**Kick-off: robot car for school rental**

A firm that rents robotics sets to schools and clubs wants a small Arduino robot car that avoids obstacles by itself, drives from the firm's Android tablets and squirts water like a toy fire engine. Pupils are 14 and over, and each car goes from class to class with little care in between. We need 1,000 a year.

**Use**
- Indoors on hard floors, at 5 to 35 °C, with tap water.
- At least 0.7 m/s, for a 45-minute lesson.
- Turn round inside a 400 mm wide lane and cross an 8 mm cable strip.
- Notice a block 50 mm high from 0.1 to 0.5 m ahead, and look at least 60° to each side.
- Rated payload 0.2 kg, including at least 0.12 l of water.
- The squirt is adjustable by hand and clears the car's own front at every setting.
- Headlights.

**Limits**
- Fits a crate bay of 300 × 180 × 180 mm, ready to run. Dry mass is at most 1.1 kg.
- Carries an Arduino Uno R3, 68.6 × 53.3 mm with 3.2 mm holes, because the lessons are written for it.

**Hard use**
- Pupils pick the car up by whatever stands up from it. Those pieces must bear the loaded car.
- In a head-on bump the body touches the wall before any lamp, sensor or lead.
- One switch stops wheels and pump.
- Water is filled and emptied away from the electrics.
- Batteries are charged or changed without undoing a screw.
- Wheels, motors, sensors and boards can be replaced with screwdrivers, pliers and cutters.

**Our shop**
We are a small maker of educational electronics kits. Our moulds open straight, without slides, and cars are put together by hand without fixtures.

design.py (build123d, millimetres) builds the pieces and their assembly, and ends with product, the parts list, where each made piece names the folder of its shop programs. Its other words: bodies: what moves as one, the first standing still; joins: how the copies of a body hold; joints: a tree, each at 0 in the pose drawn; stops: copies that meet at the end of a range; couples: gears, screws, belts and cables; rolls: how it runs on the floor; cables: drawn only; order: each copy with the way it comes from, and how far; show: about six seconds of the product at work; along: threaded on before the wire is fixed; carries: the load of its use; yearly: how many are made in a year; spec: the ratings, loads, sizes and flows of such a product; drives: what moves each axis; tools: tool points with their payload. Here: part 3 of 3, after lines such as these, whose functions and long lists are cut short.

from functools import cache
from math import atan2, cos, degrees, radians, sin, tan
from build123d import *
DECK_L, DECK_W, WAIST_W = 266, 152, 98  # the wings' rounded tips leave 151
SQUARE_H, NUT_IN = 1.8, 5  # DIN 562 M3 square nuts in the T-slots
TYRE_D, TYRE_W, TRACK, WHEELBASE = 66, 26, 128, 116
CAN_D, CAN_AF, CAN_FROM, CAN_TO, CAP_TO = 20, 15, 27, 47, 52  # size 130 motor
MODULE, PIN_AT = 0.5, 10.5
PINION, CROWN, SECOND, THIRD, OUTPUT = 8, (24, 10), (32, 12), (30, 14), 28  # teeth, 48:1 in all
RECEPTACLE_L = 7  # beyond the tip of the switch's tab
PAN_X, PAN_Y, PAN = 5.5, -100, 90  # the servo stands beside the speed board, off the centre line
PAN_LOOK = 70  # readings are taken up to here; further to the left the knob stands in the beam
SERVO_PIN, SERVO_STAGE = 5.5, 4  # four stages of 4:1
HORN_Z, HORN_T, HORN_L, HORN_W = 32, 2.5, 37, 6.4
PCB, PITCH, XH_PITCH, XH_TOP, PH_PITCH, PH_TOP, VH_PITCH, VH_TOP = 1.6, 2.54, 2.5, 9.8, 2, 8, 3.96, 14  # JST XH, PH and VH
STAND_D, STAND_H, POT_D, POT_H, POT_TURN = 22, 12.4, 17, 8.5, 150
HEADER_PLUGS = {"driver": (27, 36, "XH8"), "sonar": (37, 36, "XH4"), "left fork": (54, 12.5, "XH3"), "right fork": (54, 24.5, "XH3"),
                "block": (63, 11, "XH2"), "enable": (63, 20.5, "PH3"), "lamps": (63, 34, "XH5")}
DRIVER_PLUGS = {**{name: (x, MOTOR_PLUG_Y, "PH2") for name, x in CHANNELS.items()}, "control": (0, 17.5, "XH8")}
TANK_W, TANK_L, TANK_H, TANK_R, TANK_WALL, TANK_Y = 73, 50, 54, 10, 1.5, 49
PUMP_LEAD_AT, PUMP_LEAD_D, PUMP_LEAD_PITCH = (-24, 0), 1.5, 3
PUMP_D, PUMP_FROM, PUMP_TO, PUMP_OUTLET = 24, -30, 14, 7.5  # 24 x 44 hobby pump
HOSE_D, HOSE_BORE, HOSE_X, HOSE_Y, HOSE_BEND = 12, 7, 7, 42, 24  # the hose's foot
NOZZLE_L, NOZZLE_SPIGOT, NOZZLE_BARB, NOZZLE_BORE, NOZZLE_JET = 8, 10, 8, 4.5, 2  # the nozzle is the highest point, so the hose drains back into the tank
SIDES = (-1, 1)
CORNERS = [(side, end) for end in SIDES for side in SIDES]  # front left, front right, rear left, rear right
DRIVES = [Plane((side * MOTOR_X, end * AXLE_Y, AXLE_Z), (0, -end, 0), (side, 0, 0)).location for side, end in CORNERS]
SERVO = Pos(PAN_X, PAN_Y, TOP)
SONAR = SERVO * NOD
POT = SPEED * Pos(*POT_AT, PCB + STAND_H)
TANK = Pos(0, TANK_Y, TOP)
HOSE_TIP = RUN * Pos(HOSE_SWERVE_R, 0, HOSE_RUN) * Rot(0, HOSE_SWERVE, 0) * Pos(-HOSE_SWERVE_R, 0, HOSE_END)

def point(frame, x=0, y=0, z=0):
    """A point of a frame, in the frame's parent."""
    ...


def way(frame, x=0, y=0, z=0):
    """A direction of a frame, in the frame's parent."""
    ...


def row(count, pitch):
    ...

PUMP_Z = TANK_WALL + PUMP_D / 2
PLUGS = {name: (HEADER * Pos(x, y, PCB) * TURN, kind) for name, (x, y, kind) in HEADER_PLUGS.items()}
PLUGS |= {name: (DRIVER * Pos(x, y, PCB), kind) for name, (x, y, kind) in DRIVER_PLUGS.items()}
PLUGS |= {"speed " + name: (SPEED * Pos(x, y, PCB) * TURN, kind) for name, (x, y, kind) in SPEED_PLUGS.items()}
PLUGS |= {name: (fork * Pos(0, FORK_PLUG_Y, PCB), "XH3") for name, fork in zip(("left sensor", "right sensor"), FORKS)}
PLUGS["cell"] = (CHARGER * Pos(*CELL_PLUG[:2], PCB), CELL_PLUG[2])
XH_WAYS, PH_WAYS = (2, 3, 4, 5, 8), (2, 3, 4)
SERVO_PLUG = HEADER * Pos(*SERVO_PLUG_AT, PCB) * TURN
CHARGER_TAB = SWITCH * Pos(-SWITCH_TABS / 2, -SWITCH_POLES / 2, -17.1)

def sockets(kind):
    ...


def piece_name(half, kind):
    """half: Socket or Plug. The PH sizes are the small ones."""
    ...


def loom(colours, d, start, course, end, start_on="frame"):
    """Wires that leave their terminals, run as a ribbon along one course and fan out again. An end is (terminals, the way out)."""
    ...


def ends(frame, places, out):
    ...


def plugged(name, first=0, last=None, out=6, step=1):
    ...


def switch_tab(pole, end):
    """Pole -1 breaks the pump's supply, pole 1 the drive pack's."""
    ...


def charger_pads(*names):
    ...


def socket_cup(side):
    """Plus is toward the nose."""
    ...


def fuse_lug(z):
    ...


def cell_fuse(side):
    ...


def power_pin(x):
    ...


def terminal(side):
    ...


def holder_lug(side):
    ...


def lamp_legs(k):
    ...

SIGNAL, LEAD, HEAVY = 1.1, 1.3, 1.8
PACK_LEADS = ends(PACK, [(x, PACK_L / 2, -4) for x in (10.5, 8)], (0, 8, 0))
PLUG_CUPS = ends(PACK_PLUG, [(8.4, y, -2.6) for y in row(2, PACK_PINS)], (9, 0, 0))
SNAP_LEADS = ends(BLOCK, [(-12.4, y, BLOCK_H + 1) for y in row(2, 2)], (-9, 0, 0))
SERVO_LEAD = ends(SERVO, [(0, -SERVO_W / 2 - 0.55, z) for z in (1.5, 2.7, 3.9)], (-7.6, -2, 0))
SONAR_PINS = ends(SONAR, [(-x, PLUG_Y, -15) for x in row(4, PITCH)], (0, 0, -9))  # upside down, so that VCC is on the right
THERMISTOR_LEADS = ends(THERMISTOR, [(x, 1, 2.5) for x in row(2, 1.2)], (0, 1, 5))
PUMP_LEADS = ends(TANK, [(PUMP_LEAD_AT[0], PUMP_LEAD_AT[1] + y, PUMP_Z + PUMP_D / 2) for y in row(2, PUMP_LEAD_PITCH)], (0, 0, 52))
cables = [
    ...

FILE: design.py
    *loom("red black", HEAVY, PACK_LEADS, [(9, 60, 22), (10, 94, 22), (37, 104, 24)], PLUG_CUPS),
    *loom("red", HEAVY, socket_cup(-1), [(-3, 96, 29), (8, 84, 29)], fuse_lug(-21)),
    *loom("red", HEAVY, fuse_lug(-14), [(14, 60, 43), (13, 30, 42), (21, 13, 42), (21.5, 6, 21), (30, 1, 21), (50, 1, 21)], switch_tab(1, 1)),
    *loom("red", HEAVY, switch_tab(1, -1), [(50, -2, 24), (22, -2, 24), (21.5, -16, 24), (20, -22, 42), (19.5, -22, 56), (19, -20, 86)], power_pin(-1)),
    *loom("black", HEAVY, socket_cup(1), [(-9, 104, 28), (-9, 84, 26), (-8, 64, 29), (-4, 45, 41), (3, 20, 41), (15, -14, 41), (15, -15, 57), (24, -20, 87)], power_pin(1)),
    *loom("red black", SIGNAL, SNAP_LEADS, [(-29, -34, 84), (-46, -33, 66)], plugged("block")),
    *loom("red", SIGNAL, holder_lug(1), [], cell_fuse(1)),
    *loom("red", SIGNAL, cell_fuse(-1), [(11, -84, 42), (25, -74, 38), (25, -73.5, 64)], plugged("cell", 0, 1)),
    *loom("black", SIGNAL, holder_lug(-1), [(-32, -83, 44), (-20, -82, 35), (12, -80, 35), (27, -75, 36), (27, -73.5, 64)], plugged("cell", 1, 2)),
    *loom("black black", 0.8, THERMISTOR_LEADS, [(22, -79, 39), (30, -75, 41), (30, -73.5, 64)], plugged("cell", 2, 4)),
    *loom("black", SIGNAL, terminal(-1), [(-10, -94, 57), (-12, -116, 55), (-12, -116, 42), (-3, -108, 42), (10, -88, 43)], charger_pads("out-")),
    *loom("red", SIGNAL, charger_pads("out+"), [(40, -74, 45.5), (40, -10, 45.5), (50, -10, 40), (52, -12, 24)], ends(CHARGER_TAB, [(0, 0, -RECEPTACLE_L)], (0, 0, -5))),
    *loom("red", SIGNAL, terminal(1), [(-19, -94, 61), (-9, -88, 62), (-2, -76, 59), (20, -72.5, 57), (22, -72.5, 45.5), (37, -71, 45.5), (38, -6, 45.5), (50, 3, 40), (52, 4, 24)], switch_tab(-1, 1)),
    *loom("red black", SIGNAL, lamp_legs(0), [(-24, -101, 43), (-9, -87, 44), (-6, -60, 40), (-14, -42, 41), (-16, -17, 41), (-15, -17, 58), (-30, -22, 60)], plugged("lamps", 0, 2)),
    *loom("red black", SIGNAL, lamp_legs(1), [(28, -110, 42), (7, -102, 43), (7, -70, 40), (-2, -44, 40), (-19, -13, 41), (-19, -13, 56), (-25, -19, 57)], plugged("lamps", 3, 5)),
    *loom("brown red orange", 1, SERVO_LEAD, [(-2, -98, 52), (-2, -81, 57), (-6, -66, 61), (-29, -57, 73), (-30, -39, 77)], ends(SERVO_PLUG, [(x, 0, 16.5) for x in row(3, PITCH)], (0, 0, 6))),
    *loom("black grey black black", SIGNAL, SONAR_PINS, [(15, -64, 118), (17, -61, 76), (4, -56, 77), (2, -53, 100), (-24, -50, 108)], plugged("sonar", out=9), "head"),
    *loom("yellow black orange", SIGNAL, plugged("left sensor"), [(-42, -46, 75), (-76, -26, 66), (-70, -23, 101), (-53, -31, 89)], plugged("left fork")),
    *loom("yellow black orange", SIGNAL, plugged("right sensor"), [(32, -46, 76), (24, -30, 84), (14, -10, 82), (0, -10, 80), (-12, -19, 84), (-34, -27, 83)], plugged("right fork")),
    *loom("black blue black grey black black black black", SIGNAL, plugged("driver"), [(-10, -25, 110), (-1, -10, 107), (17, -10, 107), (30, -5, 138), (46, -8, 140), (46, -24, 122)], plugged("control", out=8)),
    *loom("black yellow", SIGNAL, plugged("speed enable", step=2), [(-28, -58, 71), (-42, -42, 62)], plugged("enable", step=2)),
    *loom("red black", PUMP_LEAD_D, plugged("speed pump"), [(-28, -64, 74), (-50, -46, 78), (-74, -8, 66), (-72, 18, 90), (-48, 38, 124)], PUMP_LEADS),
]


# ---------------------------------------------------------------- product

def copies(piece, *numbers):
    return [f"{piece}-{n}" for n in numbers]


def every(piece, count):
    return copies(piece, *range(1, count + 1))


def put(names, way_in, travel):
    return {"put": [names] if isinstance(names, str) else names, "from": list(way_in), "travel": travel}


def laid(names, how):
    return {"put": [names] if isinstance(names, str) else names, "in_place": how}


def made(folder, material, finish, **more):
    return {"folder": folder, "material": material, "finish": finish, **more}


def bought(name, material, finish, grams, **more):
    return {"bought": name, "material": material, "finish": finish, "grams": grams, **more}


def hinge(name, at, axis, **more):
    return {"name": name, "type": "hinge", "on": "frame", "moves": name, "at": list(at), "axis": list(axis), **more}


def mesh_of(follows, drive, ratio, *between):
    return {"follows": follows, "drive": drive, "ratio": ratio, "between": list(between), "unit": True}


UP, DOWN, AHEAD, ASTERN, LEFT, RIGHT = (0, 0, 1), (0, 0, -1), (0, -1, 0), (0, 1, 0), (-1, 0, 0), (1, 0, 0)
BLACK, WHITE, BOARD_BLUE, SERVO_BLUE = "black plastic", "white plastic", "#12275a plastic", "#2f62e0 clear plastic"
TT, SG90 = "TT DC motor 6 V 1.6 A with 48:1 gearbox", "SG90 micro servo 5 V with 256:1 gearbox"
HCSR04, ARDUINO, POT_100K = "HC-SR04 ultrasonic sensor 5 V", "Arduino Uno R3 controller 9 V", "potentiometer 16 mm 100k"
HOLDER, HOT_MELT, FUSE = "18650 cell holder with spring contact", "hot-melt glue resin", "panel fuse holder with 5 x 20 fuse 7.5 A"
WHEEL, MILKY = "wheel 66 x 26 with tyre, for a TT shaft", "#cfd0cc plastic"
CORNER_NAMES = ["front left", "front right", "rear left", "rear right"]
SERVO_FIXED = ["Servo base-1", "Servo case-1", "Servo motor-1", "Servo pot-1"]
SERVO_TRAIN = ["Servo third gear-1", "Servo second gear-1", "Servo first gear-1", "Servo rotor-1"]
SERVO_JOINTS = ["pan third gear", "pan second gear", "pan first gear", "pan rotor"]
SONAR_UNIT = ["Sonar board-1", *every("Sonar can", 2), *every("Sonar mesh", 2)]
UNO_UNIT = ["Uno board-1", "Uno USB-1", "Uno jack-1", "Uno processor-1", "Uno power socket-1", "Uno digital socket-1"]
PLUG_BOARD = {**dict.fromkeys(HEADER_PLUGS, "Header board-1"), **dict.fromkeys(DRIVER_PLUGS, "Driver board-1"), "speed pump": "Speed board-1", "speed enable": "Speed board-1",
              "left sensor": "Slot sensor-1", "right sensor": "Slot sensor-2", "cell": "Charger board-1"}


def copy_name(half, name):
    frame, kind = PLUGS[name]
    return f"{piece_name(half, kind)}-{sockets(kind).index(frame) + 1}"


def sockets_on(board):
    return [copy_name("Socket", name) for name in PLUGS if PLUG_BOARD[name] == board]


def plugs_on(*boards):
    return [copy_name("Plug", name) for name in PLUGS if PLUG_BOARD[name] in boards]


bodies = {"frame": ["Lower deck-1"], "knob": ["Pot shaft-1", "Knob-1"],
          "head": ["Servo output-1", "Servo horn-1", "Horn screw-1", "Head glue-1", *SONAR_UNIT, "Sonar plug-1", "Plug tape-1", "Left head tie-1", "Right head tie-1"],
          **{name: [copy] for name, copy in zip(SERVO_JOINTS, SERVO_TRAIN)}}
joints = [{**hinge("pan", SERVO.position, UP, range=[-PAN, PAN]), "moves": "head"},
          hinge("knob", POT.position, UP, range=[-POT_TURN, POT_TURN], holds_by=["Pot shaft-1", "Pot body-1"]),
          *[hinge(name, point(SERVO, y=pins * SERVO_PIN), UP) for name, pins in zip(SERVO_JOINTS, (1, 0, 1, 2))]]
couples = [mesh_of(name, before, -SERVO_STAGE, copy, driver)
           for name, before, copy, driver in zip(SERVO_JOINTS, ["pan", *SERVO_JOINTS], SERVO_TRAIN, ["Servo output-1", *SERVO_TRAIN])]
drives = [{"joint": "pan", "by": ["Servo motor-1", "Servo rotor-1"], "rated": 0.06, "peak": 0.17, "speed": 600}]
motor_steps, wheel_steps, wheel_joins = [], [], []

for n, (corner, (side, end), drive) in enumerate(zip(CORNER_NAMES, CORNERS, DRIVES), 1):
    wheel, pair, outward, inward = corner + " wheel", (2 * n - 1, 2 * n), (side, 0, 0), (-side, 0, 0)
    train = {"third gear": ("Third gear", PIN_AT, -OUTPUT / THIRD[1]), "second gear": ("Second gear", 0, -THIRD[0] / SECOND[1]),
             "crown gear": ("Crown gear", PIN_AT, -SECOND[0] / CROWN[1]), "rotor": ("Motor rotor", CAN_FROM, CROWN[0] / PINION)}
    bodies[wheel] = [f"{piece}-{n}" for piece in ("Output shaft", "Hub", "Tyre", "Encoder disc", "Wheel screw", "Disc screw")]
    joints.append(hinge(wheel, drive.position, RIGHT))
    before = (wheel, f"Output shaft-{n}")
    for stage, (piece, at, ratio) in train.items():
        name, copy = f"{corner} {stage}", f"{piece}-{n}"
        bodies[name] = [copy]
        joints.append(hinge(name, point(drive, at), way(drive, side) if stage == "rotor" else RIGHT))
        couples.append(mesh_of(name, before[0], ratio, copy, before[1]))
        before = (name, copy)
    drives.append({"joint": wheel, "by": [f"Motor can-{n}", f"Motor rotor-{n}"], "rated": 0.03, "peak": 0.08, "speed": 1440})  # at 6 V; the peak is at the bridge's limit of 1.6 A
    unit = [f"{piece}-{n}" for piece in ("Inner shell", "Outer shell", "Gear pin", "Crown gear", "Second gear", "Third gear", "Output shaft", "Motor can", "Motor cap", "Motor rotor", "Motor strap")]
    motor_steps += [put(f"Motor pad-{n}", UP, 40),
                    {"group": corner + " drive", "steps": [{"put": unit + copies("Motor magnet", *pair)}, put(f"Encoder disc-{n}", inward, 10), put(f"Disc screw-{n}", inward, 12)]},
                    put(f"@{corner} drive", UP, 40), put(copies("Motor screw", *pair), outward, 35), put(copies("Motor nut", *pair), inward, 8)]
    wheel_steps += [put([f"Hub-{n}", f"Tyre-{n}"], outward, 35), put(f"Wheel screw-{n}", outward, 35)]
    wheel_joins += [[f"Hub-{n}", f"Output shaft-{n}", "press"], [f"Encoder disc-{n}", f"Output shaft-{n}", "press"], [f"Motor pad-{n}", "Lower deck-1", "glue"]]

product = {
    "name": "Arduino multi-function robot car",
    "yearly": 1000,
    "pieces": {
        "Lower deck": made("lower_deck", "acrylic", "clear"),
        "Upper deck": made("upper_deck", "acrylic", "clear"),
        "Pillar": made("pillar", "PA6", "#e4e1d8 plastic"),
        "Motor bracket": made("motor_bracket", "acrylic", "clear"),
        "Motor pad": made("motor_pad", "rubber NR", "black rubber"),
        "Bulkhead": made("bulkhead", "acrylic", BLACK),
        "Hose mast": made("hose_mast", "acrylic", "clear"),
        "Battery cup": made("battery_cup", "ABS", "clear"),
        "Cup pad": made("cup_pad", "foam", "black foam"),
        "Charger tape": made("charger_tape", "PET", "clear"),
        "Foam pad": made("foam_pad", "foam", "#9fb4c4 foam"),
        "Speed board": made("speed_board", "FR4", BOARD_BLUE),
        "Pot stand": made("pot_stand", "ABS", "#3b4250 plastic"),
        "Charger board": made("charger_board", "FR4", BOARD_BLUE),
        "Header board": made("header_board", "FR4", BLACK),
        "Driver board": made("driver_board", "FR4", BLACK),
        "Tank": made("tank", "PP", MILKY),
        "Tank lid": made("tank_lid", "TPE", "#cfd0cc rubber"),
        "Pump saddle": made("pump_saddle", "PP", MILKY, flexible=True),
        "Filler plug": made("filler_plug", "TPE", "#2455b0 rubber"),
        "Hose sleeve": made("hose_sleeve", "acrylic", "clear"),
        "Nozzle": made("nozzle", "acrylic", "clear"),
        "Hub": bought(WHEEL, "ABS", "#f0cd14 plastic", 11),
        "Tyre": bought(WHEEL, "rubber NR", "black rubber", 17),
        "Encoder disc": bought("slotted disc 24, 20 slots, for a TT shaft", "ABS", BLACK, 0.9),
        "Knob": bought("fluted knob 15 x 16 for a 6 mm shaft with 18 teeth", "ABS", BLACK, 1.8),
        "Spacer": bought("spacer 3.2 x 6 x 5", "PA6", WHITE, 0.1),
        "Heat sink": bought("finned heat sink 28 x 14 x 20, with thermal adhesive", "aluminium", "black paint", 8),
        **{name: bought(TT, "ABS", "#f0cd14 plastic", 4) for name in ("Inner shell", "Outer shell")},
        "Gear pin": bought(TT, "steel", "steel", 0.4),
        "Crown gear": bought(TT, "acetal (POM)", WHITE, 0.5),
        "Second gear": bought(TT, "acetal (POM)", WHITE, 0.8),
        "Third gear": bought(TT, "acetal (POM)", WHITE, 0.6),
        "Output shaft": bought(TT, "acetal (POM)", WHITE, 1.4),
        "Motor can": bought(TT, "steel", "zinc steel", 6),
        "Motor magnet": bought(TT, "ferrite", "dark grey plastic", 1.8),
        "Motor cap": bought(TT, "PA6", BLACK, 1.2),
        "Motor rotor": bought(TT, "steel", "copper", 7),
        "Motor strap": bought(TT, "PVC", "clear", 0.5),
        "Servo base": bought(SG90, "PC", SERVO_BLUE, 0.6),
        "Servo case": bought(SG90, "PC", SERVO_BLUE, 2.2),
        "Servo motor": bought(SG90, "steel", "steel", 2.6),
        "Servo rotor": bought(SG90, "steel", "copper", 1.4),
        "Servo pot": bought(SG90, "PA6", "#3a2a30 plastic", 1.4),
        "Servo first gear": bought(SG90, "PA6", WHITE, 0.1),
        "Servo second gear": bought(SG90, "PA6", WHITE, 0.1),
        "Servo third gear": bought(SG90, "PA6", WHITE, 0.1),
        "Servo output": bought(SG90, "PA6", WHITE, 0.5, threads=[{"male": False, "d": 2, "pitch": 0.4, "from": [0, 0, HORN_Z], "to": [0, 0, HORN_Z - 5.5]}]),
        "Servo horn": bought("cross horn for a 4.8 mm spline", "PA6", WHITE, 0.7),
        "Sonar board": bought(HCSR04, "FR4", "#0c1430 plastic", 4.5),
        "Sonar can": bought(HCSR04, "aluminium", "aluminium", 1.9, inside="black paint"),
        "Sonar mesh": bought(HCSR04, "PA6", BLACK, 0.1),
        "Sonar plug": bought("crimp plug 4 x 2.54", "PA6", BLACK, 0.6),
        "Left head tie": bought("cable tie 4.8 x 120, bowed round the left can", "PA6", BLACK, 0.7, flexible=True),
        "Right head tie": bought("cable tie 4.8 x 120, bowed round the right can", "PA6", BLACK, 0.7, flexible=True),
        "Pack tie": bought("cable tie 4.8 x 160", "PA6", BLACK, 1, flexible=True),
        "Sleeve tie": bought("cable tie 2.5 x 100", "PA6", WHITE, 0.3, flexible=True),
        "Block tie": bought("releasable cable tie 4.8 x 200", "PA6", BLACK, 1.2, flexible=True),
        "Radio tie": bought("cable tie 2.5 x 150", "PA6", BLACK, 0.4, flexible=True),
        "Tank strap": bought("hook-and-loop strap 12 x 280", "fabric", "black fabric", 1.5, flexible=True),
        "Plug tape": bought("cloth harness tape 12", "fabric", "black fabric", 0.1),
        "Holder glue": bought(HOT_MELT + " under the holder", "resin", MILKY, 1.1),
        "Servo glue": bought(HOT_MELT + " round the servo", "resin", MILKY, 1),
        "Head glue": bought(HOT_MELT + " on the horn", "resin", MILKY, 0.6),
        "Lamp glue": bought(HOT_MELT + " round a lamp", "resin", "clear", 0.1),
        "Cell holder": bought(HOLDER, "ABS", BLACK, 7),
        "Holder spring": bought(HOLDER, "spring steel", "nickel", 0.5, flexible=True),
        "Nose cell": {"bought": "CELL 18650", "finish": "#0d3f4a plastic"},
        "Drive pack": bought("Li-ion pack 2 x 18650, 7.4 V 2.2 Ah 10 A, with protection, balancing and thermistor", "steel", "#1f3f8f plastic", 95),
        "Pack socket": bought("XT30 socket 15 A", "PA6", "#f0cd14 plastic", 1),
        "Pack plug": bought("XT30 plug 15 A", "PA6", "#f0cd14 plastic", 1),
        "Cell thermistor": bought("NTC thermistor bead 10k", "epoxy", BLACK, 0.1),
        "Cell fuse": bought("resettable fuse 1.1 A with leads, sleeved", "PVC", BLACK, 0.4),
        "Block battery": bought("block battery 9 V alkaline 6LR61", "steel", "#d9d9de paint", 45),
        "Battery snap": bought("battery snap 9 V", "PVC", BLACK, 1.5),
        "Rocker switch": bought("rocker switch KCD1, two poles, 10 A", "PA6", "#c0281e plastic", 4),
        "Switch receptacle": bought("push-on receptacle 4.8 x 0.8, sleeved", "PVC", BLACK, 0.8),
        "Fuse holder": bought(FUSE, "PA6", BLACK, 4, threads=[{"male": True, "d": 12, "pitch": 1, "from": [0, 0, 0], "to": [0, 0, -10]}]),
        "Fuse nut": bought("panel nut M12 x 1", "PA6", BLACK, 0.2, threads=[{"male": False, "d": 12, "pitch": 1, "from": [0, 0, 0], "to": [0, 0, 2.5]}]),
        "Headlight": bought("LED 5 mm straw hat, white, 20 mA", "epoxy", "#bfe6ff plastic", 0.2),
        "Status lamp": bought("LED 5 mm blue 20 mA, legs bent", "epoxy", "#2fb4ff plastic", 0.3),
        "Drive lamp": bought("LED 5 mm blue 20 mA", "epoxy", "#2fb4ff plastic", 0.3),
        "Slot sensor": bought("optical slot sensor module 5 V", "FR4", BLACK, 2.5),
        "Terminal block": bought("screw terminal 2 x 10.16, 15 A", "PA6", "#101c48 plastic", 3),
        "Pot body": bought(POT_100K, "steel", "zinc steel", 5),
        "Pot shaft": bought(POT_100K, "aluminium", "aluminium", 1.6),
        "USB socket": bought("USB-C receptacle 6 pin 3 A", "stainless steel 304", "stainless steel", 0.6),
        "Uno board": bought(ARDUINO, "FR4", "#0f5a8a plastic", 14),
        "Uno USB": bought(ARDUINO, "steel", "nickel", 3.5),
        "Uno jack": bought(ARDUINO, "PA6", BLACK, 1.5),
        "Uno processor": bought(ARDUINO, "epoxy", BLACK, 3.5),
        "Uno power socket": bought(ARDUINO, "PA6", BLACK, 1.1),
        "Uno digital socket": bought(ARDUINO, "PA6", BLACK, 1.4),
        "Power pins": bought("pin strip 8 + 6 x 2.54", "PA6", BLACK, 0.8),
        "Digital pins": bought("pin strip 10 + 8 x 2.54", "PA6", BLACK, 1),
        "Radio socket": bought("socket strip 6 x 2.54, right angle", "PA6", BLACK, 0.6),
        "Radio": bought("HC-05 Bluetooth module 5 V", "FR4", "#1a2fa0 plastic", 3.5),
        "Servo header": bought("pin header 3 x 2.54", "PA6", BLACK, 0.2),
        "Servo plug": bought("servo plug 3 x 2.54", "PA6", BLACK, 0.4),
        "Bridge chip": bought("DRV8251A H-bridge chip 4.1 A 1.2 W", "epoxy", BLACK, 0.1),
        "Power socket": bought("JST VH socket 2 way 10 A", "PA6", "dark grey plastic", 0.6),
        "Power plug": bought("JST VH plug 2 way 10 A", "PA6", "dark grey plastic", 0.7),
        **{piece_name(half, f"{series}{ways}"): bought(f"JST {series} {half.lower()} {ways} way {amps} A", "PA6", "dark grey plastic", round(0.1 * ways, 1))
           for half in ("Socket", "Plug") for series, sizes, amps in (("XH", XH_WAYS, 3), ("PH", PH_WAYS, 2)) for ways in sizes},
        "Pump": bought("submersible pump 3.7 V 1 W, 100 l/h", "ABS", WHITE, 28),
        "Hose": bought("silicone hose 7 x 12", "silicone", "#eeeadb clear plastic", 13, tube=HOSE_D),
        "Deck screw": {"bought": "ISO7045 M3x10"},
        "Motor screw": bought("slotted pan-head screw M3 x 30", "steel", "zinc steel", 2, threads=[{"male": True, "d": 3, "pitch": 0.5, "from": [0, 0, 0], "to": [0, 0, -30]}]),
        "Sensor screw": {"bought": "ISO7045 M3x10"},
        "Charger screw": {"bought": "ISO7045 M2x8"},
        "Charger nut": {"bought": "ISO4032 M2"},
        "Bulkhead screw": {"bought": "ISO7045 M3x12"},
        "Board screw": {"bought": "ISO7045 M3x16"},
        "Cup screw": {"bought": "ISO10642 M3x12"},
        "Horn screw": {"bought": "ISO7045 M2x5"},
        **{name: {"bought": "TAPPING 2.2x9.5"} for name in ("Wheel screw", "Disc screw")},
        "Pump screw": {"bought": "TAPPING 2.9x13", "finish": "stainless steel"},
        **{name: {"bought": "ISO10511 M3"} for name in ("Motor nut", "Deck nut", "Board nut")},
        "Bulkhead nut": bought("square nut DIN 562 M3", "steel", "zinc steel", 0.3, threads=[{"male": False, "d": 3, "pitch": 0.5, "from": [0, 0, 0], "to": [0, 0, SQUARE_H]}]),
    },
    "bodies": bodies,
    "joins": [
        *wheel_joins,
        *[[tie, held, "tie"] for tie in every("Pack tie", 2) for held in ("Drive pack-1", "Lower deck-1")],
        ["Holder glue-1", "Lower deck-1", "glue"], ["Cell holder-1", "Holder glue-1", "glue"], ["Nose cell-1", "Cell holder-1", "snap"],
        ["Cell thermistor-1", "Cell holder-1", "glue"], ["Cell fuse-1", "Cell holder-1", "glue"],
        ["Holder spring-1", "Cell holder-1", "press"],  # riveted in the holder as it is sold
        *[[pad, "Battery cup-1", "glue"] for pad in every("Cup pad", 3)],
        ["Battery snap-1", "Block battery-1", "press"], ["Pack socket-1", "Upper deck-1", "glue"], ["Pack plug-1", "Pack socket-1", "press"],
        ["Rocker switch-1", "Upper deck-1", "snap"], ["Switch receptacle-1", "Rocker switch-1", "press"],
        *[[f"Lamp glue-{n}", held, "glue"] for n in (1, 2) for held in (f"Headlight-{n}", "Upper deck-1")],
        ["Servo glue-1", "Upper deck-1", "glue"], ["Servo base-1", "Servo glue-1", "glue"],
        ["Head glue-1", "Servo horn-1", "glue"], ["Sonar board-1", "Head glue-1", "glue"], ["Sonar plug-1", "Sonar board-1", "press"], ["Plug tape-1", "Sonar plug-1", "glue"],
        *[[tie, held, "tie"] for tie in ("Left head tie-1", "Right head tie-1") for held in ("Sonar board-1", "Servo horn-1")],
        ["Foam pad-1", "Upper deck-1", "glue"], ["Speed board-1", "Foam pad-1", "glue"], ["Terminal block-1", "Speed board-1", "solder"],
        ["Pot stand-1", "Speed board-1", "glue"], ["Pot body-1", "Pot stand-1", "glue"], ["Pot body-1", "Speed board-1", "solder"],
        ["Knob-1", "Pot shaft-1", "press"],
        ["Charger tape-1", "Upper deck-1", "glue"], ["Charger board-1", "Charger tape-1", "glue"], ["USB socket-1", "Charger board-1", "solder"],
        *[[part, "Header board-1", "solder"] for part in ("Power pins-1", "Digital pins-1", "Radio socket-1", "Servo header-1", "Status lamp-1")],
        ["Power pins-1", "Uno power socket-1", "press"], ["Digital pins-1", "Uno digital socket-1", "press"],
        ["Radio-1", "Radio socket-1", "press"], ["Servo plug-1", "Servo header-1", "press"], ["Power plug-1", "Power socket-1", "press"],
        *[[part, "Driver board-1", "solder"] for part in (*every("Bridge chip", 4), "Power socket-1", "Drive lamp-1")],
        *[["Heat sink-1", chip, "glue"] for chip in every("Bridge chip", 4)],
        *[[copy_name("Socket", name), PLUG_BOARD[name], "solder"] for name in PLUGS],
        *[[copy_name("Plug", name), copy_name("Socket", name), "press"] for name in PLUGS],
        *[["Tank strap-1", held, "tie"] for held in ("Tank lid-1", "Upper deck-1")],
        *[["Block tie-1", held, "tie"] for held in ("Battery snap-1", "Upper deck-1")],
        *[["Radio tie-1", held, "tie"] for held in ("Radio-1", "Header board-1")],
        ["Tank lid-1", "Tank-1", "press"], ["Filler plug-1", "Tank lid-1", "press"], ["Hose-1", "Pump-1", "press"], ["Nozzle-1", "Hose-1", "press"],
        *[[tie, held, "tie"] for tie in every("Sleeve tie", 2) for held in ("Hose sleeve-1", "Hose mast-1")],
    ],
    "joints": joints,
    "couples": couples,
    "stops": [{"joint": "knob", "at": side * POT_TURN, "between": ["Pot shaft-1", "Pot body-1"]} for side in SIDES],
    "drives": drives,
    "rolls": {"along": list(AHEAD), "wheels": [[f"{corner} wheel", f"Tyre-{n}"] for n, corner in enumerate(CORNER_NAMES, 1)]},
    "tools": [{"on": "Tank-1", "at": list(point(TANK, z=TANK_H / 2)), "payload_kg": 0.2}],  # the tank takes 0.15 l; the rest is margin
    "carries": [{"on": ["Tank-1"], "newtons": 3}],
    "cables": cables,
    "order": [
        {"put": ["Lower deck-1"]},
        put(every("Motor bracket", 8), DOWN, 40),  # from here on the deck lies on their heads, which keeps them up
        *motor_steps,
        put("Drive pack-1", UP, 40), laid(every("Pack tie", 2), "tied"),
        put(every("Pillar", 6), UP, 35), put(every("Deck screw", 6), DOWN, 15),
        put(["Cell holder-1", "Holder spring-1"], UP, 35), laid("Holder glue-1", "poured"), put(["Cell thermistor-1", "Cell fuse-1"], UP, 20),
        {"group": "header", "steps": [
            {"put": ["Header board-1"]}, put(["Power pins-1", "Digital pins-1"], ASTERN, 15),
            put([*sockets_on("Header board-1"), "Radio socket-1", "Servo header-1", "Status lamp-1"], AHEAD, 15)]},
        {"group": "driver", "steps": [
            {"put": ["Driver board-1"]}, put([*every("Bridge chip", 4), *sockets_on("Driver board-1"), "Power socket-1", "Drive lamp-1"], AHEAD, 15), put("Heat sink-1", AHEAD, 25)]},
        {"group": "wall", "steps": [
            {"put": ["Bulkhead-1"]}, put(every("Spacer", 7), AHEAD, 10), put(UNO_UNIT, AHEAD, 20), put("@driver", AHEAD, 20),
            put(every("Board screw", 7), AHEAD, 35), put(every("Board nut", 7), ASTERN, 10),
            put("Hose mast-1", AHEAD, 35), put("Bulkhead nut-4", LEFT, 6), put("Bulkhead screw-4", ASTERN, 15)]},
        {"group": "speed", "steps": [
            {"put": ["Speed board-1"]}, put(["Terminal block-1", *sockets_on("Speed board-1"), "Pot stand-1"], UP, 20),
            put(["Pot body-1", "Pot shaft-1"], UP, 20), put("Knob-1", UP, 20), put("Foam pad-1", DOWN, 10)]},
        {"group": "charger", "steps": [{"put": ["Charger board-1"]}, put(["USB socket-1", *sockets_on("Charger board-1")], UP, 10), put("Charger tape-1", DOWN, 10)]},
        {"group": "top", "steps": [
            {"put": ["Upper deck-1"]},
            put(["Slot sensor-1", "Slot sensor-2", "Battery cup-1"], UP, 20),
            put(every("Sensor screw", 2), DOWN, 15), put([*copies("Deck nut", 1, 2), *every("Cup screw", 2)], UP, 45), put([*copies("Deck nut", 3, 4), "Pack socket-1"], DOWN, 15),
            put(every("Cup pad", 3), UP, 25),
            put(sockets_on("Slot sensor-1") + sockets_on("Slot sensor-2"), UP, 15),
            put(["Rocker switch-1", "Fuse holder-1"], UP, 30), put("Fuse nut-1", DOWN, 30),
            put("@wall", UP, 70), put(copies("Bulkhead nut", 1, 2), AHEAD, 6), put("Bulkhead nut-3", RIGHT, 6), put(every("Bulkhead screw", 3), DOWN, 15),
            put("@speed", UP, 20), put("@charger", UP, 15), put(every("Charger screw", 2), UP, 12), put(every("Charger nut", 2), DOWN, 8), put("Switch receptacle-1", DOWN, 10),
            put([*SERVO_FIXED, *SERVO_TRAIN, "Servo output-1"], UP, 20), laid("Servo glue-1", "poured"),
            put(every("Headlight", 2), AHEAD, 15), laid(every("Lamp glue", 2), "poured")]},
        put("@top", UP, 40), put(copies("Deck screw", *range(7, 13)), UP, 70),
        put("@header", AHEAD, 8), put("Radio-1", UP, 20), laid("Radio tie-1", "tied"),
        put([*plugs_on("Header board-1", "Driver board-1"), "Servo plug-1", "Power plug-1"], AHEAD, 30),
        put(plugs_on("Speed board-1", "Charger board-1", "Slot sensor-1", "Slot sensor-2"), UP, 12),
        put("Block battery-1", UP, 27), put("Battery snap-1", UP, 8), laid("Block tie-1", "tied"), put("Nose cell-1", AHEAD, 35), put("Pack plug-1", RIGHT, 10),
        put("Servo horn-1", UP, 10), put("Horn screw-1", UP, 10), put(SONAR_UNIT, UP, 20), laid("Head glue-1", "poured"),
        laid(["Left head tie-1", "Right head tie-1"], "tied"), put("Sonar plug-1", way(SONAR, z=-1), 10), put("Plug tape-1", way(SONAR, y=1), 8),
        {"group": "water", "steps": [  # the hose goes on the pump while the tank is open, and the lid slides down it
            {"put": ["Tank-1"]}, put("Pump-1", UP, 60), put("Pump saddle-1", UP, 50), put(every("Pump screw", 2), UP, 50), put("Hose-1", UP, 35),
            {"put": ["Tank lid-1"], "along": "Hose-1"}, put("Filler plug-1", UP, 10)]},
        put("@water", UP, 20), laid("Tank strap-1", "tied"),
        {"put": ["Hose sleeve-1"], "along": "Hose-1"}, laid(every("Sleeve tie", 2), "tied"), put("Nozzle-1", way(HOSE_TIP, z=1), 15),
        *wheel_steps,
    ],
    "show": [
        {"light": True, "seconds": 0.3},
        {"move": {"roll": 220}, "seconds": 1.5},
        {"move": {"pan": PAN_LOOK}, "seconds": 0.7},
        {"move": {"pan": -PAN_LOOK}, "seconds": 1.2},
        {"move": {"pan": 0, "knob": -120}, "seconds": 0.9},
        {"move": {"roll": 0, "knob": 0}, "seconds": 1.5},
    ],
    "spec": {
        "grams": 900,
        "size": [TRACK + TYRE_W, DECK_L, None],
        "volts": 7.4,
        "flows": [{"of": "water", "bar": 0.1, "in": list(point(TANK, PUMP_TO + 3, 0, PUMP_Z)), "out": list(point(HOSE_TIP, z=NOZZLE_L - 1)), "bore": NOZZLE_JET - 0.5}],
    },
}
